Subject: Small camera aircraft for our inspection crews

Hello,

We inspect pipelines and power lines and build most of our own field equipment. Our crews often work where there is no road or runway, and they need a small electric camera aircraft that one person can carry, throw by hand and fly from a clearing. We would build 60 a year.

It should weigh no more than 4.2 kg at take-off and span no more than 2.1 m. It travels in our vehicle cases, so no piece may be longer than 850 mm once taken apart. We need 70 minutes in the air on one battery. Crews must be able to change the battery with gloves on and without tools.

The operator needs live colour video of at least 4 megapixels at 25 frames a second, and a thermal picture. The camera must look ahead, to both sides and straight down, and follow an object at 100 degrees a second. We circle one spot for long periods, so it must keep turning the same way without having to unwind.

There is no landing strip. The aircraft will come down steeply on rough grass, at up to 4.5 m/s downward, and must be ready to fly again. The camera must survive this too. Expect showers, dust, wet grass and days of 40 °C.

Whoever carries it must be able to make the motor dead by hand while the controls stay alive for checks. We also do our own repairs, so the electronics must come out of the body without cutting or breaking anything.

Please send us a design that we can build from.

Regards,
Field Equipment, Inspection Services

---

## What the throw and the landing ask

I set a design mass of 3.5 kg. A tally of the pieces comes nearer 3.7 kg before leads and glue, so I size the landing for 3.7 kg, and for 5 m/s to keep something over the 4.5 asked. That is 0.5 × 3.7 × 5² = 46 J. Stopping in 17 mm means 5² / (2 × 0.017) = 735 m/s², or 75 g on average. The 1.0 kg battery then pushes with 750 N, and the camera with its yoke with 210 N. In flight I take 4 g.

## Camera in front, propeller behind

A propeller in the nose would cross the picture and meet the grass first. A camera under the belly would be what the aircraft lands on. So the camera ball goes in the nose, under a hood, and a 254 mm folding propeller pushes from a nacelle on a pylon. Its tips pass 15 mm above the tail boom.

The ball's lowest corner stands about 27 mm above the belly pad's sole, so 10 mm remains when the pad is crushed by 17.

## A wing and tail that fit the case

The wing spans 1,900 mm. Split in the middle, each half would be 950 mm, too long for the case. I use a flat 670 mm centre and two outer panels, about 705 mm each with their joiners. The outer panels rise 12 degrees, so the rudder can bank the aircraft and no aileron wiring crosses the joints.

The area is about 0.39 m². At 3.7 kg that is 9.5 kg/m², and with a lift coefficient of 1.2 the stall comes at about 11 m/s. That is fast for a throw, so the motor must help. But the propeller passes the throwing hand, so the autopilot keeps it still until the push of the throw has ended, and for 0.3 s more. Thrown at 8 m/s, the aircraft is then 2.4 m on, and a hand that follows through for 0.8 m is well behind the propeller. In case the hand has not let go, the autopilot also waits until the satellite receiver shows 4 m/s over the ground.

At 4 g each outer panel lifts about 42 N at 287 mm from its root: 12 N m at the joint. The joiner is 11.8 mm square 7075, pocketed to a 2 mm web, with a section modulus of about 220 mm³, so it sees 55 MPa. The whip of the tips in a landing is worse, by my estimate 42 N m, or 190 MPa in plain bending, against a yield near 500. At the saddle the centre spar then sees about 42 × 622 / 287 = 91 N m on 196 mm³, or 464 MPa, so it must be made stronger. Square carbon spars step from 14 to 12 to 8 mm toward the tip. Two nylon M4 screws hold the wing and are meant to let go first when a tip digs in; to be tested, as steel pins hold it too.

The whole aircraft is 1,170 mm long, so the tail must come off. An aluminium ferrule slides 60 mm into a socket in the pod, and two M3 screws hold it. A six-way plug mates as it goes home.

## Landing on a pad

A parachute needs a bay and repacking, and drifts out of a clearing. Legs catch in grass. A 22 mm pad of foam that crushes at 0.4 MPa does the work: 0.4 × 6,900 mm² mean area × 17 mm = 47 J. Ten ribs, 2.4 mm thick, carry its force out to two ledges along the pod. The two pod halves overlap in a deck on these ribs, so the seam is not left to butt glue.

## Seventy minutes

I estimate 130 W on average. Eighteen 18650 cells, six in series and three in parallel, hold 18 × 3.0 Ah × 3.6 V = 194 Wh. Using nine tenths gives 81 minutes. Two in parallel would give 54, and the lighter aircraft would win back only about six.

The battery slides out to port on two rails. Two catches turn by hand, and a button through the starboard side lets a thumb push the pack out. Its power socket floats by 0.8 mm, so pegs and rails locate the pack and the contacts do not carry it.

The motor gives 60 / (2π × 640) = 0.0149 N m per ampere. At 24 A that is 0.36 N m, about its 0.35 rating, and the 28 A allowed on a fresh battery gives 0.42, below its 0.6 peak, so full throttle is for launch and climb. I expect about 18 N of thrust, half the weight.

## A camera that never unwinds

A cable loop would end the turning, so a slip ring sits in the pan axis. Raw video is 5 million pixels × 30 × 12 bits = 1.8 Gbit/s, and the slip ring passes 100 Mbit/s. The video is therefore encoded inside the ball and leaves at 20 Mbit/s at most, on one twisted pair.

The slip ring fills the hollow spindle, so the pan motor stands 77 mm behind and drives it 1:1 by a toothed belt. The tilt motor drives the ball directly. A brass weight, with the encoder screwed to it, balances the ball.

Reaching 100 deg/s in 0.1 s needs 17.5 rad/s². With all the mass taken at the ball's outermost corner, 51.5 mm out:
- Tilt: 0.188 kg × 0.0515² × 17.5 = 0.009 N m.
- Pan: 0.285 kg × 0.0515² × 17.5 = 0.013 N m.

Each motor is rated at 0.05 N m, which leaves room for seals and bearings. Two 6803 bearings carry pan. A 688 bearing and the motor's own bearings carry tilt.

## Tail surfaces and servos

The whole tailplane moves, because a steep, stalled descent needs it held at an estimated 28 degrees; it can reach 45. Its pivot lies 20 mm behind the leading edge, just ahead of the quarter chord. At 25 m/s and full lift, 17 N acts about 6 mm behind it: 0.10 N m. The 16 mm horn and 21.3 mm rocker arm bring that to 0.08 N m at a servo rated 0.4. The rudder needs about 0.03 of its 0.35. Both servos sit in the fin, so their pushrods are short.

## Processes for sixty a year

Pod, hood, ball and fin are sintered nylon. Sixty sets do not justify injection moulds, and hollow shells with ribs and bosses come out in one piece; closed hollows need holes to let the powder out. Wing panels, tailplane and pad are moulded foam. The hollows in wing and tailplane open downward so that the mould can release them, and laminate skins close the wing from below. Frames are laser-cut laminate with tabs that set them square. The gimbal's yoke and bearing seats and the boom fittings are milled or turned aluminium, because bearings and sliding fits need true bores.

Motors, servos, cells, cameras, radio, autopilot and carbon tubes are bought.

## Leads, assembly and repair

All current passes one board in the pod. A 30 A fuse feeds the motor and a 5 A fuse the rest, so that a shorted motor controller need not take the flight controls with it. Whether the 30 A fuse clears before the battery's own 40 A fuse and protection board is to be tested. The protection board will probably cut first, so the autopilot and servos need a small battery of their own. Its size, its charging and the way it is switched off have to be worked out. A guarded switch gates the throttle signal only.

Frames, trays and electronics form a crate. The bulkhead and boom socket are bonded between the pod halves; the motor slides in from aft and the crate from the front. The nose frame and the camera module close it, with four screws each. Tail, wing and battery follow. For repair, the battery and nose come off and the crate draws out forward.

## Check against the brief

- **60 a year:** processes suit it; not costed.
- **4.2 kg:** not shown yet, 3.5 kg design mass and about 3.7 by tally; leads, glue and the changes still to be made must fit in the other 0.5; to be weighed.
- **2.1 m span:** met, 1.9 m.
- **850 mm pieces:** met; the tail is longest at 764 mm.
- **One-person throw:** not shown. At 8 m/s the wing carries (8 / 11)² = 53% of the weight, until the motor, starting late, brings it to the 11 m/s stall. The height lost has to be worked out, and the wing enlarged if it is too much.
- **70 minutes:** 81 calculated; to be tested.
- **Battery change:** no tools needed; with gloves, to be tested.
- **Video:** 5 megapixels at 30 frames a second, plus thermal, leave the encoder. Live is not shown: the radio's rate and range must be specified for 20 Mbit/s.
- **Camera movement:** directions met, endless pan, 10 degrees up to straight down. Following is missed beyond 34 degrees down: an object crossing sideways needs 100 / cos 34° = 121 deg/s of pan, with drives set for 120. A faster pan or a third axis must be worked out. Astern, the body hides everything shallower than about 50 degrees down.
- **4.5 m/s landing:** pad sized for 5; to be tested. The camera's 10 mm hold on flat ground only, so it needs a guard against stones and tussocks. Full tailplane would sink at an estimated 7.8 m/s and bottom the pad, so the autopilot reads the sink from its pressure sensor and eases the tailplane as soon as it passes 4 m/s.
- **Showers and dust:** an O-ring on the ball's cap, drains and a vent, but water, also from wet grass, may creep into the ball past the tilt motor's shaft, and the cooling air can carry damp to the electronics in the pod; a shaft seal has to be added, and all of it tested.
- **40 °C:** in flight the encoder should reach about 75 °C, so the one bought is rated to 85 °C. Above 30 °C it should not run long on the ground, so the tilt motor's board, which feeds it, switches it off there by the thermometer in its gyro. The heat in flight and the limit for switching off are to be tested.
- **Dead motor, live controls:** missed. The switch cuts only the throttle signal and the motor controller stays powered, so work on the propeller needs the battery out. A plug in the controller's supply, pulled from outside and clear of the propeller, must make the motor dead. Its place in the pod's side, its seal against rain and leads that still let the crate out have to be worked out.
- **Electronics out undamaged:** met in pod and ball, missed in the fin. In the pod the crate draws out. Glue would keep the thermal camera in the ball and the compass in the fin for good, so a clamp with two screws holds the camera, and a nylon screw through the fin's side the compass, which steel would mislead. The compass comes out by the servo hatch, once the rudder's servo is out. But its leads and the servos' run unbroken to the plug glued into the ferrule, so they need connectors behind the hatch.

More weak spots remain. The pod may see 105 g at its peak, above the 75 g used for the loads, so battery rails and gimbal must be recalculated for it. The tail then puts an estimated 102 N m into the ferrule, whose 20.4 mm waist over an 18 mm bore has a modulus of 328 mm³. At 70% of the moment that is about 218 MPa. 6061 yields at 240, which would be thin, so the ferrule is 7075, with a yield near 500. Just behind it the boom, with 309 mm³, sees over 300 MPa, so its laminate's strength must be specified. The balance point, near 35% of the mean chord, is also further aft than I like, though ahead of the neutral point I estimate at 46%.

Six changes are not yet in the model that follows: the motor's plug, the controls' own battery, the fin's connectors, the stronger centre spar, the camera's guard and the tilt motor's shaft seal. Please hold its release until all are in it and the points left open above are settled.

design.py (build123d, millimetres) builds the pieces and their assembly, and ends with product, the parts list, where each made piece names the folder of its shop programs. Its other words: bodies: what moves as one, the first standing still; joins: how the copies of a body hold; joints: a tree, each at 0 in the pose drawn; after: joints that move first; stops: copies that meet at the end of a range; loops: pins that close a linkage; couples: gears, screws, belts and cables; followers: pushed along until they touch; cables: drawn only; order: each copy with the way it comes from, and how far; show: about six seconds of the product at work; comes_out: pulls right out; limbs: a latch, tab or flap that bends as part of its piece; yearly: how many are made in a year; spec: the ratings, loads, sizes and flows of such a product; turn: leaves its place by turning; drives: what moves each axis; tools: tool points with their payload; balances: it walks, flies, swims or balances. Part 1 of 5:

FILE: design.py
import functools
import math
from bisect import bisect
from itertools import accumulate

from build123d import *


# x runs aft from the nose, y to starboard, z up from a datum 3 under the keel; on its belly pad the whole stands STANCE higher.
AFT, FORE, STARBOARD, PORT, UP, DOWN = (1, 0, 0), (-1, 0, 0), (0, 1, 0), (0, -1, 0), (0, 0, 1), (0, 0, -1)
BASE, TOP = (Align.CENTER, Align.CENTER, Align.MIN), (Align.CENTER, Align.CENTER, Align.MAX)
SIDES = (-1, 1)
GLUE = 0.1  # bond line
CLEAR = {2: 2.3, 2.5: 2.8, 3: 3.4, 4: 4.5}  # clearance holes
RETAINER = 0.02  # play of a bearing's outer ring, filled with retaining compound
JOURNAL = 0.005  # interference of its inner ring, k5
PITCH = {2: 0.4, 2.5: 0.45, 3: 0.5, 4: 0.7, 5: 0.8, 17: 1}

# Nose module
PAN_X, BALL_Z = 57, 60
NOSE_HALF, NOSE_BOTTOM, NOSE_TOP, NOSE_WALL = 49, 5, 144, 2
HOOD_LIP_Z, HOOD_LIP_R, HOOD_TOP_R, HOOD_EDGE, HOOD_BLEND_X, HOOD_END = 82, 61, 50.5, 12, 116, 160
HOOD_FLARE = [(0, 1.6), (3, 1.4), (6, 0.6), (10, 0)]  # the lip: height over it, and how far it stands out
CHEEK_X, CHEEK_R, CHIN_R = 106, 14, 20
WELL_R, WELL_BULGE, WELL_BULGE_Z = 53.5, 62, 52
WELL_ROOF_Z, WELL_ROOF_FLANGE, WELL_ROOF_WALL, WELL_ROOF_R, WELL_ROOF_KNEE, WELL_ROOF_EYE, WELL_SCREW_R = 86, 1.5, 1, 46, 93.5, 25, 50.3
NOSE_SCREW_X, NOSE_SCREW_Z = 153, (42, 113)
FRAME_SCREWS, FRAME_BOSS = [(side * 39.5, z) for side in SIDES for z in (22, 127)], 5.7  # the nose frame comes off for service
ROOF_SCREWS = [(x, side * y) for x, y in ((33, 21), (80, 26), (134, 26)) for side in SIDES]
HOOD_VENT_X = 134
NOSE_PLUG_Z, NOSE_PLUG, NOSE_WEB, NOSE_GAP = 62, (26, 10), 1.6, 0.25
PROCESSOR_Z, PROCESSOR, PROCESSOR_SCREWS = 31, (48, 32, 18), 55

# Camera ball: it looks along its own -x and tilts about y
BALL_R, BALL_FLAT, BALL_WALL, LOOK_DOWN = 45, 37, 1.8, 40
SNOUT, SNOUT_R, SNOUT_TIP = (62, 54), 51.5, -46
WINDOW_X, WINDOW_D, THERMAL_Y, THERMAL_D, GLASS, FRONT_WALL = -37, 20, -15, 7, 1.5, 2.5
THERMAL, THERMAL_SCREW, THERMAL_POST = (11, 11, 7), 8.5, 6.9  # the posts stop just short of the thermal camera's back, so that its clamp bites
CAP_X, CAP_OPENING_R, CAP_SCREW_R, SEAL_R, SEAL_CORD, SEAL_GROOVE = 26.5, 29, 26.5, 32.75, 1.5, 1.2
CAMERA_X, CAMERA_SIZE, CAMERA_DEEP, CAMERA_SCREW, CAMERA_POST_Z, THIN_PLATE = -17, 19, 12, 7.5, 20, 1.5
WEIGHT_R, WEIGHT_ARC, WEIGHT_THICK, WEIGHT_TAP = (13, 23), 160, 8, 5  # with the video encoder it balances the ball about both axes
ENCODER_X, ENCODER, ENCODER_HOLES = 13, (20, 28, 8), 22  # the video encoder
YOKE_WIDE, YOKE_THICK, YOKE_INSIDE, YOKE_REACH, YOKE_BEND, YOKE_EYE = 24, 3, 38, 46.5, 6, 8
ARM_SCREW_R, ARM_COVER, ARM_COVER_FLOOR, ARM_COVER_TOP = 6, 4.4, 2.4, 25
CORE, PAIR, BALL_PLUG, BALL_PLUG_UP = 0.7, 1.2, (4.2, 3, 6.5), 17  # the ball's five cores, its twisted pair and their plug under the port cover

# Gimbal drives
MOTOR_D, MOTOR_HIGH, MOTOR_SCREW_R, MOTOR_STUB = 28, 18, 8, 1.8
CUP_D, CUP_BORE, CUP_FLANGE_D, CUP_FLANGE, CUP_DEEP, CUP_FLOOR = 33, 30, 44, 1.5, 14.5, 4
CUP_SCREW_R, CUP_BOARD_R, CUP_LEAD_R = 19.6, 12, 11.5
AXIS_BOARD_D, AXIS_PLUG, AXIS_MOTOR_PADS, PLUG_HIGH, BOARD, SPACER = 32, (2.5, -10), (-5, 12), 3, 1.6, 3
BELL_TOP = MOTOR_HIGH - CUP_DEEP
CUP_SEAT_Y = YOKE_INSIDE - BELL_TOP
TILT_BEARING, PAN_BEARING, PAN_SHIM = (8, 16, 5, 10.6), (17, 26, 5, 19.9), 0.2  # 688 and 6803: bore, outside, width, inner ring
HUB_FLANGE_D, HUB_D, HUB_FLANGE, HUB_LONG, HUB_RECESS = 23, 20.5, 1.5, 7, 0.5
AXLE_FLANGE_D, AXLE_FLANGE, AXLE_BORE, AXLE_PLAY, AXLE_BUSH, AXLE_BUSH_BORE, BELL_BORE = 16.6, 1.2, 5.5, 0.02, 5, 2.7, 5
SPINDLE_Z = BALL_Z + YOKE_REACH + YOKE_THICK
SPINDLE_PILOT, SPINDLE_FOOT_D, SPINDLE_FOOT, SPINDLE_HIGH, SPINDLE_SCREW_R = 9.8, 28, 4, 25, 11.3
SPINDLE_BORE, SPINDLE_BORE_Z, SPINDLE_HOLE, SPINDLE_THREAD, CABLE_SLOT = 13, 8, 7, 8.5, 3
SLIP_D, SLIP_ROTOR_D, SLIP_ROTOR_Z, SLIP_Z, SLIP_LONG = 12.4, 5, 5, 9.5, 18.5
CHASSIS_Z, CHASSIS_PLATE, CHASSIS_BOSS_D, CHASSIS_HIGH, CHASSIS_LIP_D = 114, 4, 33, 11, 23.5
CHASSIS_TOP, CHASSIS_LIP = CHASSIS_Z + CHASSIS_PLATE, CHASSIS_HIGH - 2 * PAN_BEARING[2] - PAN_SHIM
SPINDLE_SHOULDER = CHASSIS_Z + CHASSIS_LIP - SPINDLE_Z
GROMMET_BORE, GROMMET_WAIST, GROMMET_D, GROMMET_FLANGE = 4, 5.5, 7.6, 1.5
POST_WASHER = (3.2, 7, 0.5)  # ISO 7089 M3: the sleeve nuts tighten on it
POST_Z = CHASSIS_TOP + GROMMET_FLANGE + POST_WASHER[2]
BRIDGE_POST_X, BRIDGE_POST = 22, 18
TEETH, PULLEY_D, GROOVE_D, GROOVE_R, PULLEY_FLANGE_D, PULLEY_FACE = 48, 30.05, 1.2, 14.87, 34, 7.5  # GT2
PAN_PULLEY_HUB, MOTOR_PULLEY_HUB, MOTOR_PULLEY_FLOOR = 2, 5.5, 3
BELT_LONG, BELT_WIDE, BELT_TAKE_UP = 250, 6, 0.8
BELT_CENTRES = (BELT_LONG - 2 * TEETH) / 2
PAN_PULLEY_Z = CHASSIS_Z + CHASSIS_HIGH

# Pod and pylon are one bent body. Each row runs from a point on the back to a point on the belly:
# x and z of both, half width, place of the widest line, fullness toward back and belly.
POD_X, POD_WALL = 170, 1.3
POD_ROWS = [
    (170, 144, 170, 5, 49, 0.5, 10, 6),
    (186, 144, 188, 5, 49, 0.5, 9, 6),
    (212, 145, 220, 4, 50, 0.5, 5.6, 5.4),
    (240, 147, 260, 4, 50, 0.5, 4.4, 5),
    (265, 150, 305, 4, 50, 0.5, 3.9, 4.5),
    (283, 154, 355, 6, 49.5, 0.47, 3.5, 3.6),
    (293, 160, 407, 15, 47, 0.41, 3.1, 2.4),
    (297, 167, 448, 33, 41.5, 0.35, 2.7, 1.75),
    (298, 176, 459, 73, 33.5, 0.32, 2.35, 1.6),
    (298, 187, 459, 125, 27, 0.32, 2.1, 1.65),
    (298, 200, 459, 175, 24.5, 0.35, 2, 1.8),
    (298, 214, 459, 214, 24, 0.38, 2, 1.9),
]
PYLON_TOP, PITOT_X, PITOT_Z, SLOT_X = 209, 300, 188, 336
PITOT_SCREW_X, PITOT_INSERT_Y = PITOT_X + 3.5, 9
PROP_Z, NACELLE_R, NACELLE_X, NACELLE_END = 187, 25, 330, 474
BOOM_Z = 33
ROOT_ROWS = [(396, 15.6, 17.4, 66), (432, 15.6, 17.4, 66), (454, 15.4, 17.6, 62), (464, 14.9, 18.1, 51), (471, 14, 19, 47.6), (478, 13.1, 19.9, 46.2)]  # boom fairing: x, half width, bottom, top
ROOT_FRAME, ROOT_FRAME_Z, ROOT_LIMBER, ROOT_WALL, ROOT_WALL_X, ROOT_WALL_Z = 2, 60, (9, 18.5), 2.4, 424, 114
POD_DOWELS = [(190, 139), (200, 9.5), (436, 105)]
KEEL_X, KEEL_Z, KEEL, DRAINS = 271, 3, (150, 60), [(191, 12), (300, 37)]
PAD, PAD_RIM, PAD_SOLE, PAD_SOLE_X = 22, 4, (104, 52), 3  # it stops a landing at 5 m/s, 46 J, in 17 mm
FLOOR_RIB_X, FLOOR_RIB_PITCH, FLOOR_RIBS, FLOOR_RIB, LIMBER_D, LIMBER_Z = 200, 14, 10, 2.4, 3, 8
FLOOR_RIB_Z, FLOOR_RIB_SLOPE, SEAM_LAP = (16.5, 12.5), (15, 21), 12  # the ribs drop toward the sides, where the crate's screws pass
FLOOR_X = (FLOOR_RIB_X, FLOOR_RIB_X + (FLOOR_RIBS - 1) * FLOOR_RIB_PITCH + FLOOR_RIB)
STANCE = PAD - KEEL_Z
SCOOP_Z, SCOOP_ROWS = 47, [(196, 48.5, 24, 44, 8), (240, 42.5, 12, 30, 4)]  # air for radio, battery and motor: x, y, width, height, corner
SWITCH_X, SWITCH_Y, SWITCH_Z = 232, 50, 114

# Frames and equipment
FRAME_Y, FRAME_Z, BULKHEAD_X, PLATE, TAB, CRATE_PLAY = 30.5, (14, 134), 338, 1.5, 16, 0.2
TRAY_X, TRAY_LONG, TRAY_TABS, LOWER_TRAY_Z, UPPER_TRAY_Z = 255, 160, (-55, 0, 55), 17.5, 114
BULKHEAD = [(-33, 14), (33, 14), (41, 34), (41, 110), (35, 138), (-35, 138), (-41, 110), (-41, 34)]
BULKHEAD_TABS = (45, 105)
POWER_X, POWER_BOARD, POWER_HOLES, WIRE_HOLE = 288, (88, 54), (80, 46), 2.85
POWER_PLUGS = {"battery plus": (13, 17), "battery minus": (25, 17), "motor plus": (39, 1), "motor minus": (36, 12), "pilot": (26, -13), "throttle": (40, -11), "servos": (21, -22),
               "radio": (-39, -9), "nose": (-39, 7), "switch": (-20, 22)}
RADIO_X, RADIO, RADIO_FINS, RADIO_HOLES = 208, (54, 42, 19), 5, (40, 49)
PILOT_X, PILOT, PILOT_HOLES, DAMPER = 272, (40, 40, 13), 30.5, 6
RECEIVER_X, RECEIVER = 204, (36, 36, 9)
ANTENNA_X, ANTENNA_Z = 210, 37
XT60, XT60_NOSE, XT60_BODY, XT60_SHROUD, XT60_PINS, XT60_CUP = (15.5, 8.1), 7.7, 8, 16, 7.2, 4.5
ESC_X, ESC, ESC_PLUG = 392, (54, 26, 11), (330, FRAME_Y - XT60[0] / 2, 61)

# Battery
BAY_X, BAY_Z, BAY_PLAY, CASE, CASE_WALL, LAND_Y = 250, 76.5, 0.4, (144, 65), 1.2, -50.4
LID_X, LID_Z, LID_BOW, LID, LID_RIB = (174, 334), (40, 114.5), 2.5, 2.5, 1.5
CELL_X, CELL_Y, CELL_PITCH, CELL_D, CELL_LONG, COLUMNS, ROWS = 190, -5, 19.6, 18.4, 65, 6, 3  # 18650 cells
HOLDER, HOLDER_Y, STRAP = 4, 28, 0.5
CASE_BACK, PEG_X, PEG_D, PEG_LONG, PUSH_D, PUSH_Y = FRAME_Y - 0.3, (195, 285), 6, 9, 22, 49.5
RAIL, RAIL_FLOOR, RAIL_SIDE, RAIL_TENON = 2.5, 16, 12, (4, 14)
PLUG_X, PLUG_Z, PLUG_Y, PLUG_GAP = 310.5, 86, 22, 0.3  # the mouth of the battery's socket
CARRIER, CARRIER_FLOAT, CARRIER_SCREW = (18.5, 11.1), 0.8, 12
FUSE_Z, FUSE_HEAD, FUSE_WELL, FUSE_HOLDER = 52.5, (19, 5, 12.5), (20.2, 13), (19.8, 7, 8)
CATCH_X, CATCH_Z, CATCH_WIDE, CATCH_THICK, CATCH_UP, CATCH_DOWN = (226, 340), 26, 12, 4.8, 50, 15
CATCH_SHOULDER, CATCH_WASHER = 6, 1.5  # the washer is squeezed by a fifth
CATCH_NUB_R, CATCH_NUB, CATCH_HEEL_R, CATCH_STOP_D = 40, 0.9, 9.5, 4
DETENT_R, DETENT_WIDE, DETENT_THICK, DETENT_SLOT, DETENT_ROOM = (24, 42.5), 7.4, 2, 0.8, 1.3  # a sprung tongue in the catch's underside
CATCH_LIFT = CATCH_SHOULDER - CATCH_THICK
CATCH_SEAT_Y = LAND_Y - LID - LID_RIB + CATCH_LIFT

# Propulsion
MOUNT_X, MOUNT, MOUNT_D, MOUNT_CROSS, MOUNT_HUB_D, MOUNT_ARM = 446, 3, 46.8, 19, 21, (12, 7.2)
MOUNT_SCREW_R, MOUNT_SCREW_TURN, RING_BORE, RING = 21.2, 20, 42, 8
SHELF_Z, SHELF_LONG, SHELF_FOOT, SHELF_BEND = 4.5, 83, 4, 1.5  # cooling plate, from the motor's axis and its plate
OUTRUNNER_HIGH, ADAPTER_LONG, ADAPTER_D, ADAPTER_FLATS, ADAPTER_STUD = 30, 25, 12, 10, 16
HUB, HUB_SLOT, HUB_FORK, HUB_BORE, BLADE_PIN_R, BLADE_PIN_HOLE, BLADE_ROOT = (44, 13, 9), 1.5, 11, 5.1, 17, 3.05, 8
PROP_D, SPINNER_D, SPINNER_LONG = 254, 13, 16
BLADE_ROWS = [(7, 8, 7, 80), (16, 11, 4.5, 48), (30, 20, 3.2, 31), (48, 25, 2.7, 23), (68, 23, 2.1, 18), (88, 17, 1.5, 15), (103, 10, 1.1, 13), (PROP_D / 2 - BLADE_PIN_R, 4, 0.8, 12)]  # from the pin: way out, chord, thickness, blade angle

# Wing
SPAN, CENTRE_HALF, DIHEDRAL, RIB = 1900, 335, 12, 3
WING_X, WING_Z = 218, 216  # leading edge; flat of the lower surface
CHORD, TIP_CHORD, SWEEP, TIP_THICK = 230, 158, 30, 0.8
UPPER = [(0, 2.1), (0.6, 3.4), (2.5, 4.9), (6, 6.4), (12, 8), (20, 9.1), (30, 9.6), (42, 9.3), (56, 7.9), (70, 5.8), (85, 3), (100, 0.2)]  # per cent of the chord
FLAT_FROM, FLAT_TO = 11, 84  # per cent of the chord
FOAM_EDGE = 2.6  # trailing edges that foam fills
TIP_ROWS = [(90, 0, 0, 1), (62, 2, 0, 0.9), (38, 7, 0, 0.72), (20, 15, 0.5, 0.58), (8, 27, 1.5, 0.5), (0, 44, 4, 0.47)]  # from the tip: edges drawn in at front and rear, share of the thickness
OUTER_Y = CENTRE_HALF + RIB
OUTER_LONG = SPAN / 2 - OUTER_Y
SKIN, SKIN_FROM, SKIN_TO, SKIN_END, FOAM_WALL, FOAM_RIB, BAY_TO = 0.4, 12, 83, 515, 5, 6, 75
SPAR_X, SPAR, SLEEVE_FROM, SLEEVE_LONG, OUTER_SPAR, OUTER_SPAR_FROM, OUTER_SPAR_TO = 69, 14, 3.2, 130, 12, 100, 280
TIP_SPAR, TIP_SPAR_FROM, TIP_SPAR_TO, TIP_SPAR_DROP = 8, 230, 490, 1  # it lies on the floor of the outer spar's bore, bedded in filled epoxy
CENTRE_BAYS, OUTER_BAYS = (30, 130, 230, 340), (-8, 100, 200, 300, 400, 505)
JOINER, JOINER_ARM, JOINER_POCKET, JOINER_WEB, JOINER_EDGE, TUBE_CORNER = 11.8, 80, 7, 2, 0.8, 0.75
WING_DOWEL, WING_MAGNETS, WING_MAGNET_D = (158, 6.5), [(42, 10), (102, 10.5)], 12  # along the chord and up
SADDLE_X, SADDLE_HALF, THUMB_X, THUMB_Z = (228, 408), 22.5, 268, 205
WING_PINS, WING_SCREW_X, MOUNT_HIGH = (308, 358), 374, 10
SADDLE_SCREWS = [(x, side * 11) for x in (324, 392) for side in SIDES]

# Tail
BOOM_X, BOOM_END, BOOM_D, BOOM_END_D, BOOM_WALL = 466, 1046, 24, 21, 0.75
BOOM_PIN, BOOM_PIN_D, BOOM_NOTCH, BOOM_LEAD_X, BOOM_LEAD_D, FIN_SPIGOT = 3, 2, (8, 3), 976, 8, 24  # a pin and a notch set the fin upright
SOCKET_D, SOCKET_DEEP, SOCKET_FLOOR, SOCKET_KEY_R, SOCKET_SCREW, SOCKET_SCREW_SEAT = 27, 60, 4, 7.2, 46, 14.8
FERRULE_D, FERRULE_BORE, FERRULE_WAIST, FERRULE_STUB_D, FERRULE_STUB, FERRULE_WEB = 23.94, 18, 20.4, 22.2, 30, 3
BOOM_PLUG_D, BOOM_PEG_R, BOOM_PEG_D = 8, 6.5, 2
RUDDER_X, RUDDER_Z, RUDDER_NOSE, RUDDER_GAP, FIN_TE, FIN_WALL = 1040, (60, 240), 3.9, 0.5, 1073, 0.85
FIN_ROWS = [(40, 882, 14), (47, 901, 14.6), (60, 916, 15), (93, 932, 14.5), (145, 947, 13), (196, 963, 11.5), (238, 976, 10), (250, 984, 8), (255, 999, 5.5)]  # z, leading edge, thickness
HATCH_X, HATCH_Z, HATCH_Y, HATCH, HATCH_SCREWS = (976, 1032), (52, 144), -7.8, 1.5, [(1012, 139.5), (1022, 56.5)]
SERVO_X, SERVO_Y, RUDDER_SERVO_Z, TAIL_SERVO_Z, SERVO_HIGH, SERVO_LUGS, SERVO_LUG = 994, -2.5, 127, 62, 30, (-10, 26), 1.5
FIN_WEB_X, FIN_RIB_Z, SERVO_RIB, COMPASS_X, COMPASS_Z, COMPASS = 970, 190, 1.6, 993, 186, (18, 5, 18)
HORN, HORN_TOP, TAIL_HORN_SET, LEVER = 16, 4.5, 14, 4
LINK_BALL, LINK_SEAT, LINK_HIGH, LINK_SHANK, LINK_THREAD, RUDDER_ROD, TAIL_ROD = 4.8, 3.2, 6, 14, 8, 30, 60
PIVOT_X, TONGUE_HALF, EAR_Y, BUSH_D, PIVOT_HOLE, HINGE_PIN = 1073, 5.5, 6.5, 4.5, 3.05, (50, 253)
TAIL_X, TAIL_SPAR_X, TAIL_SPAR_D, TAIL_SPAR_LONG, ROCKER_NOSE, ROCKER_LONG = 1053, 42, 4, 380, 12, 45  # the pivot lies just ahead of the quarter chord
FIN_END = PIVOT_X + ROCKER_NOSE
TAIL_ROWS = [(0, 0, 111, 10), (204, 2, 90, 8), (218, 5, 85, 7), (226, 12, 74, 5), (230, 24, 56, 3.6)]  # way out, leading edge set back, chord, thickness


# ---------------------------------------------------------------- plain features

def facing(at, way, across=None):
    return Location(Plane(at, x_dir=across, z_dir=way))


def ring(radius, count, start=0):
    return [(radius * math.cos(a), radius * math.sin(a)) for a in (math.radians(start + 360 * k / count) for k in range(count))]


def corners(long, wide, x=0):
    return [(x + a * long / 2, b * wide / 2) for a in SIDES for b in SIDES]


def block(x0, x1, y0, y1, z0, z1, mode=Mode.ADD):
    with Locations(((x0 + x1) / 2, (y0 + y1) / 2, (z0 + z1) / 2)):
        Box(abs(x1 - x0), abs(y1 - y0), abs(z1 - z0), mode=mode)


def boss(at, way, d, length, mode=Mode.ADD):
    with Locations(facing(at, way)):
        Cylinder(d / 2, length, align=BASE, mode=mode)


def bore(at, way, d, length):
    boss(at, way, d, length, Mode.SUBTRACT)


def turned(profile):
    """The half section of a round piece, from (diameter, z) corners."""
    with BuildSketch(Plane.XZ) as half:
        Polygon(*[(d / 2, z) for d, z in profile], align=None)
    return half.sketch


def side_plane(y):
    """A sketch plane at y whose axes are x and z; it extrudes to port."""
    return Plane.XZ.offset(-y)


# ---------------------------------------------------------------- sculpted bodies

def section(plane, half, length, widest, full_a, full_b):
    """A closed outline from the plane's origin along its x for length, half wide to each side at the share widest. Fullness 2 is an ellipse, 6 nearly square."""
    edges, mid, count = [], length * widest, 16
    for reach, power, way in ((-mid, full_a, 1), (length - mid, full_b, -1)):
        turns = [k * math.pi / 400 for k in range(401)]
        fine = [Vector(mid + (reach * math.sin(t) ** (2 / power) if 0 < k < 400 else 0), way * half * math.copysign(abs(math.cos(t)) ** (2 / power), math.cos(t)) * (k != 200)) for k, t in enumerate(turns)]
        run = [0, *accumulate((b - a).length for a, b in zip(fine, fine[1:]))]
        spots = [(bisect(run, s := run[-1] * k / count) - 1, s) for k in range(1, count)]
        points = [fine[0], *(fine[i] + (fine[i + 1] - fine[i]) * ((s - run[i]) / (run[i + 1] - run[i])) for i, s in spots), fine[-1]]
        ends = [Vector(-way * sign * run[-1] / count, 0) for sign in (1, -1)]
        edges.append(Edge.make_spline(points, ends, parameters=list(range(count + 1)), scale=False))
    return plane * Wire(edges)


def eased(rows):
    """The rows, and one more between each two, on curves that never overshoot them."""
    rates = [[v - u for u, v in zip(a, b)] for a, b in zip(rows, rows[1:])]
    slopes = [rates[0], *([2 * p * q / (p + q) if p * q > 0 else 0 for p, q in zip(a, b)] for a, b in zip(rates, rates[1:])), rates[-1]]
    out = [rows[0]]
    for k in range(len(rows) - 1):
        out += [[(a + b) / 2 + (p - q) / 8 for a, b, p, q in zip(rows[k], rows[k + 1], slopes[k], slopes[k + 1])], rows[k + 1]]
    return out


def pod_lines(inset):
    """The back line and the belly line of the pod, drawn in by inset."""
    lines = []
    for column, way in ((0, 1), (2, -1)):
        line = [Vector(row[column], 0, row[column + 1]) for row in eased(POD_ROWS)]
        heads = [Vector(AFT), *((line[min(k + 1, len(line) - 1)] - line[k - 1]).normalized() for k in range(1, len(line)))]
        lines.append([point + Vector(head.Z, 0, -head.X) * (way * inset) for point, head in zip(line, heads)])
    return lines


def pod_sections(inset):
    return [section(Plane(back, x_dir=belly - back, z_dir=(belly - back).cross(Vector(STARBOARD))), row[4] - inset, (belly - back).length, *row[5:]) for row, back, belly in zip(eased(POD_ROWS), *pod_lines(inset))]


def nacelle(inset):
    r, full = NACELLE_R - inset, NACELLE_X + 90
    with BuildPart() as body:
        with BuildSketch(Plane.XZ.shift_origin((0, 0, PROP_Z))):
            with BuildLine():
                Polyline((full, r), (NACELLE_END + inset, r), (NACELLE_END + inset, 0), (NACELLE_X, 0), (NACELLE_X, r - 8))
                TangentArc((full, r), (NACELLE_X, r - 8), tangent=(-1, 0))
            make_face()
        revolve(axis=Axis((0, 0, PROP_Z), AFT))
    return body.part


def boom_fairing():
    return Solid.make_loft([section(Plane((x, 0, low), x_dir=UP, z_dir=AFT), half, high - low, (BOOM_Z - low) / (high - low), 2, 2 - (high - BOOM_Z - half) / 60) for x, half, low, high in eased(ROOT_ROWS)])


def scoop(inset):
    with BuildPart() as body:
        for x, y, wide, high, corner in SCOOP_ROWS:
            with BuildSketch(Plane.YZ.offset(x)):
                with Locations((y, SCOOP_Z)):
                    RectangleRounded(wide - 2 * inset, high - 2 * inset, corner - inset)
        loft(ruled=True)
    return body.part


def hood_plan(z, radius, inset, end):
    """The hood seen from above: a round front that blends into the flat sides."""
    r, half, run = radius - inset, NOSE_HALF - inset, HOOD_BLEND_X - PAN_X
    blend = (run ** 2 + half ** 2 - r ** 2) / (2 * (r - half))
    x, y = PAN_X + run * r / (r + blend), (half + blend) * r / (r + blend)
    with BuildSketch(Plane.XY.offset(z)) as plan:
        with BuildLine():
            ThreePointArc((PAN_X, r), (PAN_X - r, 0), (PAN_X, -r))
            for side in SIDES:
                TangentArc((PAN_X, side * r), (x, side * y), tangent=(1, 0))
                TangentArc((HOOD_BLEND_X, side * half), (x, side * y), tangent=(-1, 0))
            Polyline((HOOD_BLEND_X, half), (end, half), (end, -half), (HOOD_BLEND_X, -half))
        make_face()
    return plan.sketch


def hood_body(inset, end):
    lip, front, high = HOOD_LIP_Z + inset, CHEEK_X + inset, NOSE_TOP - HOOD_LIP_Z - 2 * inset
    brim = HOOD_FLARE[-1][0]

    def plan(up, flare=0):
        return hood_plan(lip + up, HOOD_LIP_R + (HOOD_TOP_R - HOOD_LIP_R) * up / high + flare, inset, end)
    with BuildPart() as crown:
        loft([plan(brim + (high - brim) * k / 4) for k in range(5)])
        fillet(crown.edges().group_by(Axis.Z)[-1].filter_by(lambda edge: edge.center().X < end - 1), HOOD_EDGE - inset)
        loft([plan(*row) for row in HOOD_FLARE])
    with BuildPart() as cheek:
        with BuildSketch(Plane.XZ):
            with BuildLine():
                Polyline((front, lip - CHEEK_R), (front, NOSE_BOTTOM + inset), (end, NOSE_BOTTOM + inset), (end, lip), (front - CHEEK_R, lip))
                RadiusArc((front - CHEEK_R, lip), (front, lip - CHEEK_R), CHEEK_R)
            make_face()
        extrude(amount=NOSE_HALF - inset, both=True)
        fillet(cheek.edges().filter_by(Axis.X).group_by(Axis.Z)[0], CHIN_R - inset)
    return crown.part + cheek.part


def ball_well(grow):
    """The hollow in which the ball pans."""
    neck, foot, top = (WELL_R + grow, HOOD_LIP_Z - 2), (44 + grow, 12 - grow), HOOD_LIP_Z + 9 - grow
    with BuildPart() as well:
        with BuildSketch(Plane.XZ.shift_origin((PAN_X, 0, 0))):
            with BuildLine():
                Polyline(neck, (neck[0], top), (0, top), (0, foot[1]), foot)
                ThreePointArc(foot, (WELL_BULGE + grow, WELL_BULGE_Z), neck)
            make_face()
        revolve(axis=Axis((PAN_X, 0, 0), UP))
    return well.part


def nose_outline(x, inset):
    """The nose module's section at its rear."""
    with BuildSketch(Plane.YZ.offset(x)) as outline:
        with Locations((0, (NOSE_TOP + NOSE_BOTTOM) / 2)):
            Rectangle(2 * (NOSE_HALF - inset), NOSE_TOP - NOSE_BOTTOM - 2 * inset)
        fillet(outline.vertices().group_by(Axis.Y)[-1], HOOD_EDGE - inset)
        fillet(outline.vertices().group_by(Axis.Y)[0], CHIN_R - inset)
    return outline.sketch


def centre_station(y):
    """Leading edge, chord, rise and share of the full thickness at y."""
    return 0, CHORD, 0, 1


def outer_station(y):
    """The same for a starboard outer panel, at y from its root."""
    out = y / OUTER_LONG
    return SWEEP * out, CHORD + (TIP_CHORD - CHORD) * out, y * math.tan(math.radians(DIHEDRAL)), 1 + (TIP_THICK - 1) * out


def wing_section(y, lead, chord, rise, thick):
    def at(along, high):
        return Vector(lead + along * chord / 100, y, rise + high * thick * chord / 100)
    nose, tail = at(*UPPER[0]), at(100, UPPER[-1][1]) - Vector(0, 0, FOAM_EDGE)
    upper = Edge.make_spline([at(*point) for point in UPPER], [Vector(0, 0, 2 * thick * chord / 100), Vector(20, 0, -4.2 * thick) * (chord / 100)], parameters=[math.sqrt(along) for along, _ in UPPER], scale=False)
    entry = Edge.make_bezier(at(FLAT_FROM, 0), at(4, 0), at(0, 0.5), nose)
    droop = Edge.make_bezier(tail, at(93, 0), at(FLAT_TO, 0))
    return Wire([upper, Edge.make_line(upper @ 1, tail), droop, Edge.make_line(droop @ 1, entry @ 0), entry])


@functools.cache
def centre_body():
    half = CENTRE_HALF - RIB
    return Solid.extrude(Face(wing_section(-half, *centre_station(0))), (0, 2 * half, 0))


def tip_stations():
    for back, front, rear, share in TIP_ROWS:
        lead, chord, rise, thick = outer_station(OUTER_LONG - back)
        yield OUTER_LONG - back, lead + front, chord - front - rear, rise, thick * share


@functools.cache
def outer_body():
    tip = [wing_section(*station) for station in tip_stations()]
    return Solid.make_loft([wing_section(0, *outer_station(0)), tip[0]], True) + Solid.make_loft(tip)


def bay_section(y, station, front, rear):
    """A hollow under the upper wall, between two places on the chord."""
    lead, chord, rise, thick = station(y)

    def roof(x):
        along = (x - lead) * 100 / chord
        (a, low), (b, high) = next(pair for pair in zip(UPPER, UPPER[1:]) if pair[1][0] >= along)
        return Vector(x, y, rise + (low + (high - low) * (along - a) / (b - a)) * thick * chord / 100 - FOAM_WALL)
    arch = Edge.make_spline([roof(front + (rear - front) * k / 3) for k in range(4)], parameters=range(4))
    return Wire([arch, *Wire.make_polygon([arch @ 1, (rear + 0.5, y, rise - 2), (front - 0.5, y, rise - 2), arch @ 0], close=False).edges()])


def wing_hollows(station, bays, skin, channels):
    """All that is open from below in a panel: bays between its ribs, the skin's rebate and the spar's channels, (from, to, size, drop) each."""
    def on_chord(y, share):
        return station(y)[0] + station(y)[1] * share / 100

    def trough(ends, front, rear, high):
        return Solid.make_loft([Wire.make_polygon([(x, y, station(y)[2] + z) for x, z in ((front(y), -3), (rear(y), -3), (rear(y), high), (front(y), high))]) for y in ends], True)
    slant, web = math.hypot(1, station(1)[2]), SPAR / 2 + FOAM_WALL
    hollows = [trough(skin, lambda y: on_chord(y, SKIN_FROM) - GLUE, lambda y: on_chord(y, SKIN_TO) + GLUE, SKIN * slant)]
    for start, end, size, drop in channels:
        hollows.append(trough((start, end), lambda y: SPAR_X - size / 2 - GLUE, lambda y: SPAR_X + size / 2 + GLUE, (SKIN + (SPAR + size) / 2 - drop) * slant))
    for a, b in zip(bays, bays[1:]):
        ends = (a + FOAM_RIB / 2, b - FOAM_RIB / 2)
        hollows.append(Solid.make_loft([bay_section(y, station, SPAR_X + web, on_chord(y, BAY_TO)) for y in ends], True))
        if SPAR_X - web - on_chord(b, SKIN_FROM + 2) > 12:
            hollows.append(Solid.make_loft([bay_section(y, station, on_chord(y, SKIN_FROM + 2), SPAR_X - web) for y in ends], True))
    return hollows[0].fuse(*hollows[1:])


def even_foil(plane, chord, thick, edge):
    """A symmetric aerofoil from the plane's origin along its x, with a trailing edge that is edge thick."""
    shape = [(0, 0), (0.01, 0.22), (0.05, 0.48), (0.13, 0.74), (0.26, 0.94), (0.42, 1), (0.6, 0.88), (0.8, 0.52), (1, 0)]
    sides = [Edge.make_spline([Vector(s * chord, side * (h * (thick - edge * s) + edge * s) / 2) for s, h in shape], [Vector(0, side * 1.1 * thick), Vector(2 * chord, -side * 2.8 * (thick - edge))], parameters=[math.sqrt(s) for s, _ in shape], scale=False) for side in SIDES]
    return plane * Wire([sides[0], Edge.make_line(sides[0] @ 1, sides[1] @ 1), sides[1]])


@functools.cache
def fin_body(inset):
    """Fin and rudder as one."""
    return Solid.make_loft([even_foil(Plane((lead + 3 * inset, 0, z - inset)), FIN_TE - lead - 7 * inset, thick - 2.1 * inset, 1.7 - 1.2 * inset) for z, lead, thick in eased(FIN_ROWS)])


@functools.cache
def tail_body():
    halves = []
    for side in SIDES:
        foils = [even_foil(Plane((lead, side * y, 0), x_dir=AFT, z_dir=PORT), chord, thick, FOAM_EDGE) for y, lead, chord, thick in TAIL_ROWS]
        halves += [Solid.make_loft(foils[:2], True), Solid.make_loft(foils[1:])]
    return halves[0].fuse(*halves[1:])


# ---------------------------------------------------------------- pod

def lid_outline(y):
    (front, rear), (low, high) = LID_X, LID_Z
    with BuildSketch(side_plane(y)) as outline:
        with BuildLine():
            Polyline((front, high), (front, low), (rear, low), (rear, high))
            ThreePointArc((rear, high), ((front + rear) / 2, high - LID_BOW), (front, high))
        make_face()
        fillet(outline.vertices(), 3)
    return outline.sketch


MOUNT_SCREWS = ring(MOUNT_SCREW_R, 4, MOUNT_SCREW_TURN)


@functools.cache
def pod_shell():
    socket_front, ring_face = BOOM_X - SOCKET_DEEP - SOCKET_FLOOR, MOUNT_X - MOUNT
    shelf_x, shelf_z = ring_face - SHELF_LONG, PROP_Z + SHELF_Z + PLATE / 2
    post, guide = (CATCH_WIDE + CATCH_STOP_D) / 2, FRAME_Y + PLATE + CRATE_PLAY
    with BuildPart() as pads:
        extrude(lid_outline(LAND_Y), amount=14, dir=STARBOARD)  # land of the battery lid
        with BuildSketch(Plane.XY.offset(KEEL_Z)):
            with Locations((KEEL_X, 0)):
                RectangleRounded(*KEEL, 8)
        extrude(amount=11)  # seat of the belly pad
        for x in CATCH_X:  # a catch's seat, the rest for its heel, and the post that stops it shut and open
            with BuildSketch(side_plane(CATCH_SEAT_Y)):
                with Locations((x, CATCH_Z - 3)):
                    SlotCenterToCenter(6, CATCH_WIDE - 1, rotation=90)
                with Locations((x - post / 2, CATCH_Z - post)):
                    SlotCenterToCenter(post, CATCH_STOP_D + 1)
            extrude(amount=-22)
            boss((x, CATCH_SEAT_Y, CATCH_Z - CATCH_HEEL_R), PORT, 3.5, CATCH_LIFT)
            boss((x - post, CATCH_SEAT_Y, CATCH_Z - post), PORT, CATCH_STOP_D, CATCH_SHOULDER - 1.5)
        boss((SWITCH_X, SWITCH_Y, SWITCH_Z), PORT, 19, 4)
    with BuildPart() as flange:  # the halves are bonded on it
        back, belly = pod_lines(6)
        block(POD_X + 8, NACELLE_END, -1.2, 1.2, 0, WING_Z)
        with BuildSketch(Plane.XZ):
            Polygon(*[(p.X, min(p.Z, PYLON_TOP - 6)) for p in back[:-2] + belly[-3::-1]], align=None)
        extrude(amount=2, both=True, mode=Mode.SUBTRACT)
        block(POD_X, NACELLE_END, -60, 60, PYLON_TOP - POD_WALL, WING_Z + 5)
    with BuildPart() as ribs:
        with BuildSketch(Plane.YZ.offset(BULKHEAD_X + PLATE)):
            with Locations((0, 70)):
                Rectangle(120, 150)
            Polygon(*[(y * 0.88, BAY_Z + (z - BAY_Z) * 0.92) for y, z in BULKHEAD], align=None, mode=Mode.SUBTRACT)
        extrude(amount=POD_WALL)
        for side in SIDES:  # the crate of frames slides in from the front, on ledges that stand over the belly pad
            for z0, z1 in ((0, FRAME_Z[0] + 5), (FRAME_Z[1] - 5, 160)):
                block(POD_X + 8, BULKHEAD_X - 30, side * guide, side * (guide + POD_WALL), z0, z1)
            block(POD_X + 8, BULKHEAD_X - 2, side * (FRAME_Y - CRATE_PLAY), side * (guide + POD_WALL), 0, FRAME_Z[0])
            for x in (POD_X + 8, PILOT_X):
                block(x, x + 10, side * (FRAME_Y - CRATE_PLAY), side * (guide + POD_WALL), FRAME_Z[1] + CRATE_PLAY, 160)
        crest = [*zip(FLOOR_RIB_SLOPE, FLOOR_RIB_Z), (guide, FLOOR_RIB_Z[1]), (guide, 0)]
        with BuildSketch(*[Plane.YZ.offset(FLOOR_RIB_X + k * FLOOR_RIB_PITCH) for k in range(FLOOR_RIBS)]):  # they carry the belly pad out to the ledges
            Polygon(*crest[::-1], *[(-y, z) for y, z in crest], align=None)
        extrude(amount=FLOOR_RIB)
        block(*FLOOR_X, -SEAM_LAP, SEAM_LAP, FLOOR_RIB_Z[0] - 2 * POD_WALL - GLUE, FLOOR_RIB_Z[0])  # a deck on them, in which the halves lap
        with BuildSketch(Plane.YZ.offset(POD_X + FRAME_BOSS)):
            with Locations(*[(y + math.copysign(6, y), z) for y, z in FRAME_SCREWS]):
                SlotCenterToCenter(12, 8)
        extrude(amount=8.5)
        for x, z in POD_DOWELS:
            boss((x, -20 if x > BULKHEAD_X else -7.5, z), STARBOARD, 6.5, 40 if x > BULKHEAD_X else 15)
        for x in CATCH_X:
            boss((x, -55, CATCH_Z), STARBOARD, 8.5, 11)
        for x, y in SADDLE_SCREWS:
            boss((x, y, WING_Z), DOWN, 7.5, 19)
        block(shelf_x - 3, shelf_x + 4, -30, 30, shelf_z - 3.5, shelf_z + 3.5)  # carries the cooling plate's free end
        boss((SWITCH_X, SWITCH_Y - 3, SWITCH_Z), STARBOARD, 18, 6)
        boss((PITOT_X - 6, 0, PITOT_Z), AFT, 15, 13.5)
        boss((PITOT_SCREW_X, 0, PITOT_Z), STARBOARD, 7.5, 20)
        with BuildSketch(Plane.YZ.offset(ring_face).shift_origin((ring_face, 0, PROP_Z))):  # motor and controller draw out aft through it
            Circle(NACELLE_R - POD_WALL / 2)
            Circle(RING_BORE / 2, mode=Mode.SUBTRACT)
            with Locations(*MOUNT_SCREWS):
                Circle(3.6)
        extrude(amount=-RING)
        boss((socket_front - 2, 0, BOOM_Z), AFT, SOCKET_D + 2.6, SOCKET_DEEP + SOCKET_FLOOR + 2)
        block(socket_front - 2, socket_front - 2 + ROOT_FRAME, -40, 40, 0, ROOT_FRAME_Z)  # ties the boom socket's front end to the sides
        block(NACELLE_X - 1, SADDLE_X[1] + 2, -30, 30, PYLON_TOP - POD_WALL, WING_Z)
    with BuildPart() as holes:
        with BuildSketch(side_plane(-FRAME_Y - PLATE)):
            with Locations((BAY_X, BAY_Z)):
                RectangleRounded(CASE[0] + 2 * BAY_PLAY, CASE[1] + 2 * BAY_PLAY, 2 + BAY_PLAY)
        extrude(amount=25)
        for x in CATCH_X:
            boss((x, CATCH_SEAT_Y, CATCH_Z), STARBOARD, 4, 7)
        for x, z in POD_DOWELS:
            boss((x, -6.3, z), STARBOARD, 3 + 2 * GLUE, 12.6)
        for x, y in SADDLE_SCREWS:
            boss((x, y, PYLON_TOP), DOWN, 2.3, 11)
        for side in SIDES:
            for x, y in DRAINS:
                boss((x, side * y, 0), UP, 3, FRAME_Z[0])
            boss((DRAINS[0][0] + LIMBER_D, side * DRAINS[0][1], LIMBER_Z), AFT, LIMBER_D, KEEL[0] - 2)  # water runs through the ribs to the front drains
            boss((socket_front - 4, side * ROOT_LIMBER[0], ROOT_LIMBER[1]), AFT, LIMBER_D, ROOT_FRAME + 3)
            boss((BOOM_X - SOCKET_DEEP + SOCKET_SCREW, side * 10, BOOM_Z), (0, side, 0), CLEAR[3], 10)
            boss((BOOM_X - SOCKET_DEEP + SOCKET_SCREW, side * SOCKET_SCREW_SEAT, BOOM_Z), (0, side, 0), 6.4, 5)
        boss((SWITCH_X, SWITCH_Y - 5, SWITCH_Z), STARBOARD, 10.3, 8)
        boss((BAY_X, PUSH_Y - 5, BAY_Z), STARBOARD, PUSH_D + 4 * BAY_PLAY, 10)  # a thumb pushes the battery out here
        for y, z in FRAME_SCREWS:
            boss((POD_X + FRAME_BOSS, y, z), AFT, 4, 7.2)
        boss((PITOT_SCREW_X, 0, PITOT_Z), STARBOARD, CLEAR[3], PITOT_INSERT_Y)
        boss((PITOT_SCREW_X, PITOT_INSERT_Y - 4, PITOT_Z), STARBOARD, 4, 15)
        boss((PITOT_X - 8, 0, PITOT_Z), AFT, 6 + 2 * GLUE, 16)
        boss((PITOT_X, 0, PITOT_Z), FORE, 12.4, 8)
        with BuildSketch(Plane.XZ):  # air slots and nacelle vents
            with Locations((SLOT_X, PITOT_Z + 8)):
                SlotOverall(18, 3.5, rotation=105)
            with Locations((NACELLE_END - 9, PROP_Z - 18)):
                SlotOverall(11, 4)
        extrude(amount=30, both=True)
        for y, z in MOUNT_SCREWS:
            boss((ring_face, y, PROP_Z + z), FORE, 3.5, 5)
        with BuildSketch(Plane.XZ.shift_origin((shelf_x, 0, shelf_z))):
            Polygon(*[(x, side * half) for side in SIDES for x, half in ((-0.6, 0.95), (1.8, 0.95), (4.2, 2.3))[::side]], align=None)
        extrude(amount=ESC[1] / 2 + 1, both=True)
        boss((socket_front - 3, 0, BOOM_Z), AFT, SOCKET_D - 5, 5)
        boss((socket_front - GLUE, 0, BOOM_Z), AFT, SOCKET_D + 2 * GLUE, SOCKET_DEEP + SOCKET_FLOOR + 2 * GLUE)
        boss((BOOM_X, 0, BOOM_Z), AFT, BOOM_D + 0.4, 15)
    with BuildPart() as roof:
        block(POD_X, NACELLE_END, -30, 30, PYLON_TOP, WING_Z + 5)
    with BuildPart() as seat:
        block(POD_X, SADDLE_X[1] + GLUE, -30, 30, PYLON_TOP, WING_Z + 5)
    skin, lining, cowl, motor_room, fairing = Solid.make_loft(pod_sections(0)), Solid.make_loft(pod_sections(POD_WALL)), nacelle(0) - seat.part, nacelle(POD_WALL), boom_fairing()
    blister, duct, root_lining = scoop(0), scoop(POD_WALL), Solid.make_loft(pod_sections(ROOT_WALL))
    with BuildPart() as doubler:  # the wall is thicker over the boom's root
        block(ROOT_WALL_X, BOOM_X, -40, 40, BOOM_Z, ROOT_WALL_Z)
        add(root_lining, mode=Mode.SUBTRACT)
    with BuildPart() as room:
        add(lining)
        add(flange.part, mode=Mode.SUBTRACT)
        add(doubler.part, mode=Mode.SUBTRACT)
        add(motor_room)
        add(ribs.part, mode=Mode.SUBTRACT)
    with BuildPart() as shell:
        add(skin)
        add(roof.part, mode=Mode.SUBTRACT)
        for part in (cowl, fairing, pads.part, blister):
            add(part)
        for part in (room.part, duct, holes.part):
            add(part, mode=Mode.SUBTRACT)
    return shell.part


def pod_half(keep):
    shell = pod_shell()
    with BuildPart() as half:
        add(shell)
        split(bisect_by=Plane.XZ, keep=keep)
        if keep == Keep.BOTTOM:  # the starboard deck reaches over the port one, and ties the floor ribs across the seam
            block(*FLOOR_X, -SEAM_LAP, 0, FLOOR_RIB_Z[0] - POD_WALL, FLOOR_RIB_Z[0])
        else:
            block(*FLOOR_X, -FLOOR_RIB_SLOPE[1], 0, FLOOR_RIB_Z[0] - POD_WALL - GLUE, FLOOR_RIB_Z[0], Mode.SUBTRACT)
    return half.part


def make_port_shell():
    return pod_half(Keep.TOP)


def make_starboard_shell():
    return pod_half(Keep.BOTTOM)


def make_nose_frame():
    start, web, gap = HOOD_END, POD_X - NOSE_WEB, NOSE_WALL + NOSE_GAP
    spigot = Face(pod_sections(POD_WALL + 0.4)[0], [pod_sections(POD_WALL + 1.8)[0]])
    with BuildPart() as frame:
        extrude(nose_outline(start, 0), amount=POD_X - start)
        extrude(nose_outline(start, gap), amount=-4)  # pilot for the hood
        extrude(nose_outline(web, gap + 1.3), amount=-20, mode=Mode.SUBTRACT)
        extrude(spigot, amount=5, dir=AFT)
        for side in SIDES:
            for z in NOSE_SCREW_Z:
                with BuildSketch(side_plane(side * (NOSE_HALF - gap))):
                    with Locations((NOSE_SCREW_X + 4.5, z)):
                        SlotOverall(19, 10)
                extrude(amount=side * 4.5)
                bore((NOSE_SCREW_X, side * NOSE_HALF, z), (0, -side, 0), 4, 8)
        with BuildSketch(Plane.YZ.offset(web)):  # plug and windows
            with Locations((0, NOSE_PLUG_Z)):
                Rectangle(NOSE_PLUG[0] + 2 * GLUE, NOSE_PLUG[1] + 2 * GLUE)
            with Locations((0, PROCESSOR_Z)):
                RectangleRounded(40, 24, 6)
            with Locations((0, 104)):
                RectangleRounded(50, 56, 6)
        extrude(amount=2, mode=Mode.SUBTRACT)
        for y, z in FRAME_SCREWS:
            boss((POD_X, y, z), AFT, 9, FRAME_BOSS)
            bore((web, y, z), AFT, CLEAR[3], NOSE_WEB + FRAME_BOSS)
        for side in SIDES:  # for the video processor
            boss((web, side * PROCESSOR_SCREWS / 2, PROCESSOR_Z), AFT, 5, 6)
            bore((web, side * PROCESSOR_SCREWS / 2, PROCESSOR_Z), AFT, 1.7, 6)
    return frame.part


BAY_HALF, BAY_FLOOR = CASE[0] / 2 + BAY_PLAY, BAY_Z - CASE[1] / 2 - BAY_PLAY

def side_frame(port):
    """A lengthwise frame, drawn in x and z of the aircraft"""
    low, high = FRAME_Z
    with BuildPart() as frame:
        with BuildSketch():
            with Locations(((POD_X + BULKHEAD_X) / 2, (low + high) / 2)):
                Rectangle(BULKHEAD_X - POD_X, high - low)
            with Locations(*[(BULKHEAD_X + PLATE / 2, z) for z in BULKHEAD_TABS]):
                Rectangle(PLATE, TAB)
            with Locations(*[(TRAY_X + x, z + PLATE / 2) for x in TRAY_TABS for z in (LOWER_TRAY_Z, UPPER_TRAY_Z)]):
                Rectangle(TAB + 2 * GLUE, PLATE + 2 * GLUE, mode=Mode.SUBTRACT)
            with Locations((268, 31), (308, 31), (228, 123), (282, 123)):
                SlotOverall(30, 11, mode=Mode.SUBTRACT)
            with Locations((RADIO_X, LOWER_TRAY_Z + 8.5)):  # the scoop's air comes to the radio here
                SlotOverall(RADIO[0], 9, mode=Mode.SUBTRACT)
            with Locations(*[(BAY_X + side * (BAY_HALF - sum(RAIL_TENON) / 2), BAY_FLOOR - RAIL / 2) for side in SIDES]):
                Rectangle(RAIL_TENON[1] - RAIL_TENON[0] + 2 * GLUE, RAIL + GLUE, mode=Mode.SUBTRACT)
            if port:
                with Locations((BAY_X, BAY_Z)):
                    RectangleRounded(CASE[0] + 2 * BAY_PLAY, CASE[1] + 2 * BAY_PLAY, 2 + BAY_PLAY, mode=Mode.SUBTRACT)
            else:
                with Locations((sum(PEG_X) / 2, BAY_Z)):
                    RectangleRounded(70, 52, 8, mode=Mode.SUBTRACT)
                with Locations((PEG_X[0], BAY_Z)):
                    SlotCenterToCenter(1, PEG_D + 2 * BAY_PLAY, mode=Mode.SUBTRACT)
                with Locations((PEG_X[1], BAY_Z)):
                    Circle(PEG_D / 2 + BAY_PLAY, mode=Mode.SUBTRACT)
                with Locations((PLUG_X, PLUG_Z)):
                    RectangleRounded(*(size + 2 * CARRIER_FLOAT for size in CARRIER), 1, mode=Mode.SUBTRACT)
                    with GridLocations(0, 2 * CARRIER_SCREW, 1, 2):
                        Circle(1.55, mode=Mode.SUBTRACT)
        extrude(amount=PLATE)
    return frame.part


def make_port_frame():
    return side_frame(True)


def make_starboard_frame():
    return side_frame(False)


def make_bulkhead():
    with BuildPart() as bulkhead:
        with BuildSketch():
            Polygon(*BULKHEAD, align=None)
            with Locations(*[(side * (FRAME_Y + PLATE / 2), z) for side in SIDES for z in BULKHEAD_TABS]):
                Rectangle(PLATE + 2 * GLUE, TAB + 2 * GLUE, mode=Mode.SUBTRACT)
            with Locations((0, 47), (0, 103)):
                RectangleRounded(48, 48, 9, mode=Mode.SUBTRACT)
        extrude(amount=PLATE)
    return bulkhead.part


def tray(holes, windows):
    """A shelf between the side frames"""
    with BuildPart() as shelf:
        with BuildSketch():
            Rectangle(TRAY_LONG, 2 * FRAME_Y)
            with Locations(*[(x, 0) for x in TRAY_TABS]):
                Rectangle(TAB, 2 * (FRAME_Y + PLATE))
            with Locations(*holes):
                Circle(CLEAR[2.5] / 2, mode=Mode.SUBTRACT)
            for x, long, wide in windows:
                with Locations((x - TRAY_X, 0)):
                    RectangleRounded(long, wide, 5, mode=Mode.SUBTRACT)
        extrude(amount=PLATE)
    return shelf.part


def make_lower_tray():  # aluminium: it spreads the radio's heat
    return tray(corners(*POWER_HOLES, POWER_X - TRAY_X) + corners(*RADIO_HOLES, RADIO_X - TRAY_X), [(POWER_X, 82, 40)])


def make_upper_tray():
    return tray(corners(PILOT_HOLES, PILOT_HOLES, PILOT_X - TRAY_X), [(PILOT_X, 20, 40), (RECEIVER_X, 22, 22), (238, 20, 44), (314, 32, 44)])


def make_battery_rail():  # floor and side of the bay between the frames; the origin is the bay's corner
    with BuildPart() as rail:
        with BuildSketch(Plane.XZ):
            Polygon((-RAIL, -RAIL), (RAIL_FLOOR, -RAIL), (RAIL_FLOOR, 0), (0, 0), (0, RAIL_SIDE), (-RAIL, RAIL_SIDE), align=None)
        extrude(amount=FRAME_Y, both=True)
        block(*RAIL_TENON, -FRAME_Y - PLATE, FRAME_Y + PLATE, -RAIL, 0)
        chamfer([edge for edge in rail.edges().filter_by(Axis.X) if abs(edge.center().Y) > FRAME_Y + 1 and edge.center().Z > -1], 0.6)
        chamfer([edge for edge in rail.edges().filter_by(Axis.Z) if abs(edge.center().X) < 1 and edge.center().Z > 1], 0.6)
    return rail.part


def xt60_outline(inset):
    """The section of an XT60 shroud; two cut corners mark its minus pole."""
    with BuildSketch() as outline:
        Rectangle(XT60[0] - 2 * inset, XT60[1] - 2 * inset)
        chamfer(outline.vertices().group_by(Axis.X)[-1], 2.6 - 0.6 * inset)
    return outline.sketch


XT60_CUPS = (XT60_PINS + 5.2, 5.2)  # the way for both solder cups


def make_socket_carrier():  # it floats on two shoulder screws, so that the contacts carry none of the battery
    mouth = PLUG_Y - FRAME_Y - PLATE
    pocket = Pos(0, 0, mouth) * xt60_outline(-GLUE)
    with BuildPart() as carrier:
        with BuildSketch(Plane.XY.offset(mouth)):
            RectangleRounded(*CARRIER, 1.2)
        extrude(amount=XT60_SHROUD + 1.5)
        chamfer(carrier.edges().group_by(Axis.Z)[0], 0.7)
        with BuildSketch():
            SlotCenterToCenter(2 * CARRIER_SCREW, 9.6, rotation=90)
            with GridLocations(0, 2 * CARRIER_SCREW, 1, 2):
                Circle(2 + CARRIER_FLOAT, mode=Mode.SUBTRACT)
        extrude(amount=CATCH_SHOULDER - 0.3)
        extrude(pocket, amount=XT60_SHROUD, mode=Mode.SUBTRACT)
        with BuildSketch():
            SlotOverall(*XT60_CUPS)
        extrude(amount=XT60_SHROUD, mode=Mode.SUBTRACT)
    return carrier.part


def make_belly_pad():  # its bonded face is on z = 0
    with BuildPart() as pad:
        with BuildSketch():
            RectangleRounded(*KEEL, 8)
        with BuildSketch(Plane.XY.offset(PAD_RIM)):
            RectangleRounded(*(size - 0.6 for size in KEEL), 8)
        with BuildSketch(Plane.XY.offset(PAD)):
            with Locations((PAD_SOLE_X, 0)):
                RectangleRounded(*PAD_SOLE, 8)
        loft(ruled=True)
        fillet(pad.edges().group_by(Axis.Z)[-1], 4)
    return pad.part


def make_saddle():
    (nose, end), high = SADDLE_X, WING_Z - PYLON_TOP
    with BuildPart() as saddle:
        with BuildSketch(Plane.XY.offset(PYLON_TOP)) as plan:
            Polygon((nose, -11), (SLOT_X, -SADDLE_HALF), (end, -SADDLE_HALF + 3), (end, SADDLE_HALF - 3), (SLOT_X, SADDLE_HALF), (nose, 11), align=None)
            fillet(plan.vertices().group_by(Axis.X)[0], 10)
            fillet(plan.vertices().filter_by(lambda v: abs(v.X - SLOT_X) < 1), 200)
        extrude(amount=high)
        with BuildSketch(Plane.XZ):  # the nose thins toward the leading edge
            Polygon((nose - 1, PYLON_TOP), (THUMB_X - 10, PYLON_TOP), (nose - 1, WING_Z - 2.5), align=None)
        extrude(amount=20, both=True, mode=Mode.SUBTRACT)
        with BuildSketch(Plane.XY.offset(THUMB_Z)):
            with Locations((THUMB_X + 10, 0)):
                SlotOverall(32, 12)
        extrude(amount=PYLON_TOP - THUMB_Z)
        with BuildSketch(Plane.XY.offset(WING_Z)):  # pockets
            with Locations((358, 12), (358, -12)):
                RectangleRounded(52, 11, 3)
            with Locations((336, 0)):
                RectangleRounded(36, 8, 3)
        extrude(amount=1.5 - high, mode=Mode.SUBTRACT)
        bore((THUMB_X, 0, THUMB_Z), UP, CLEAR[4], 15)
        bore((WING_SCREW_X, 0, WING_Z), DOWN, 5, high)
        for x in WING_PINS:
            bore((x, 0, WING_Z), DOWN, 5 + 2 * GLUE, high - 1)
        for x, y in SADDLE_SCREWS:
            bore((x, y, WING_Z), DOWN, 3.1, high)
            bore((x, y, WING_Z), DOWN, 6.2, 3)
    return saddle.part
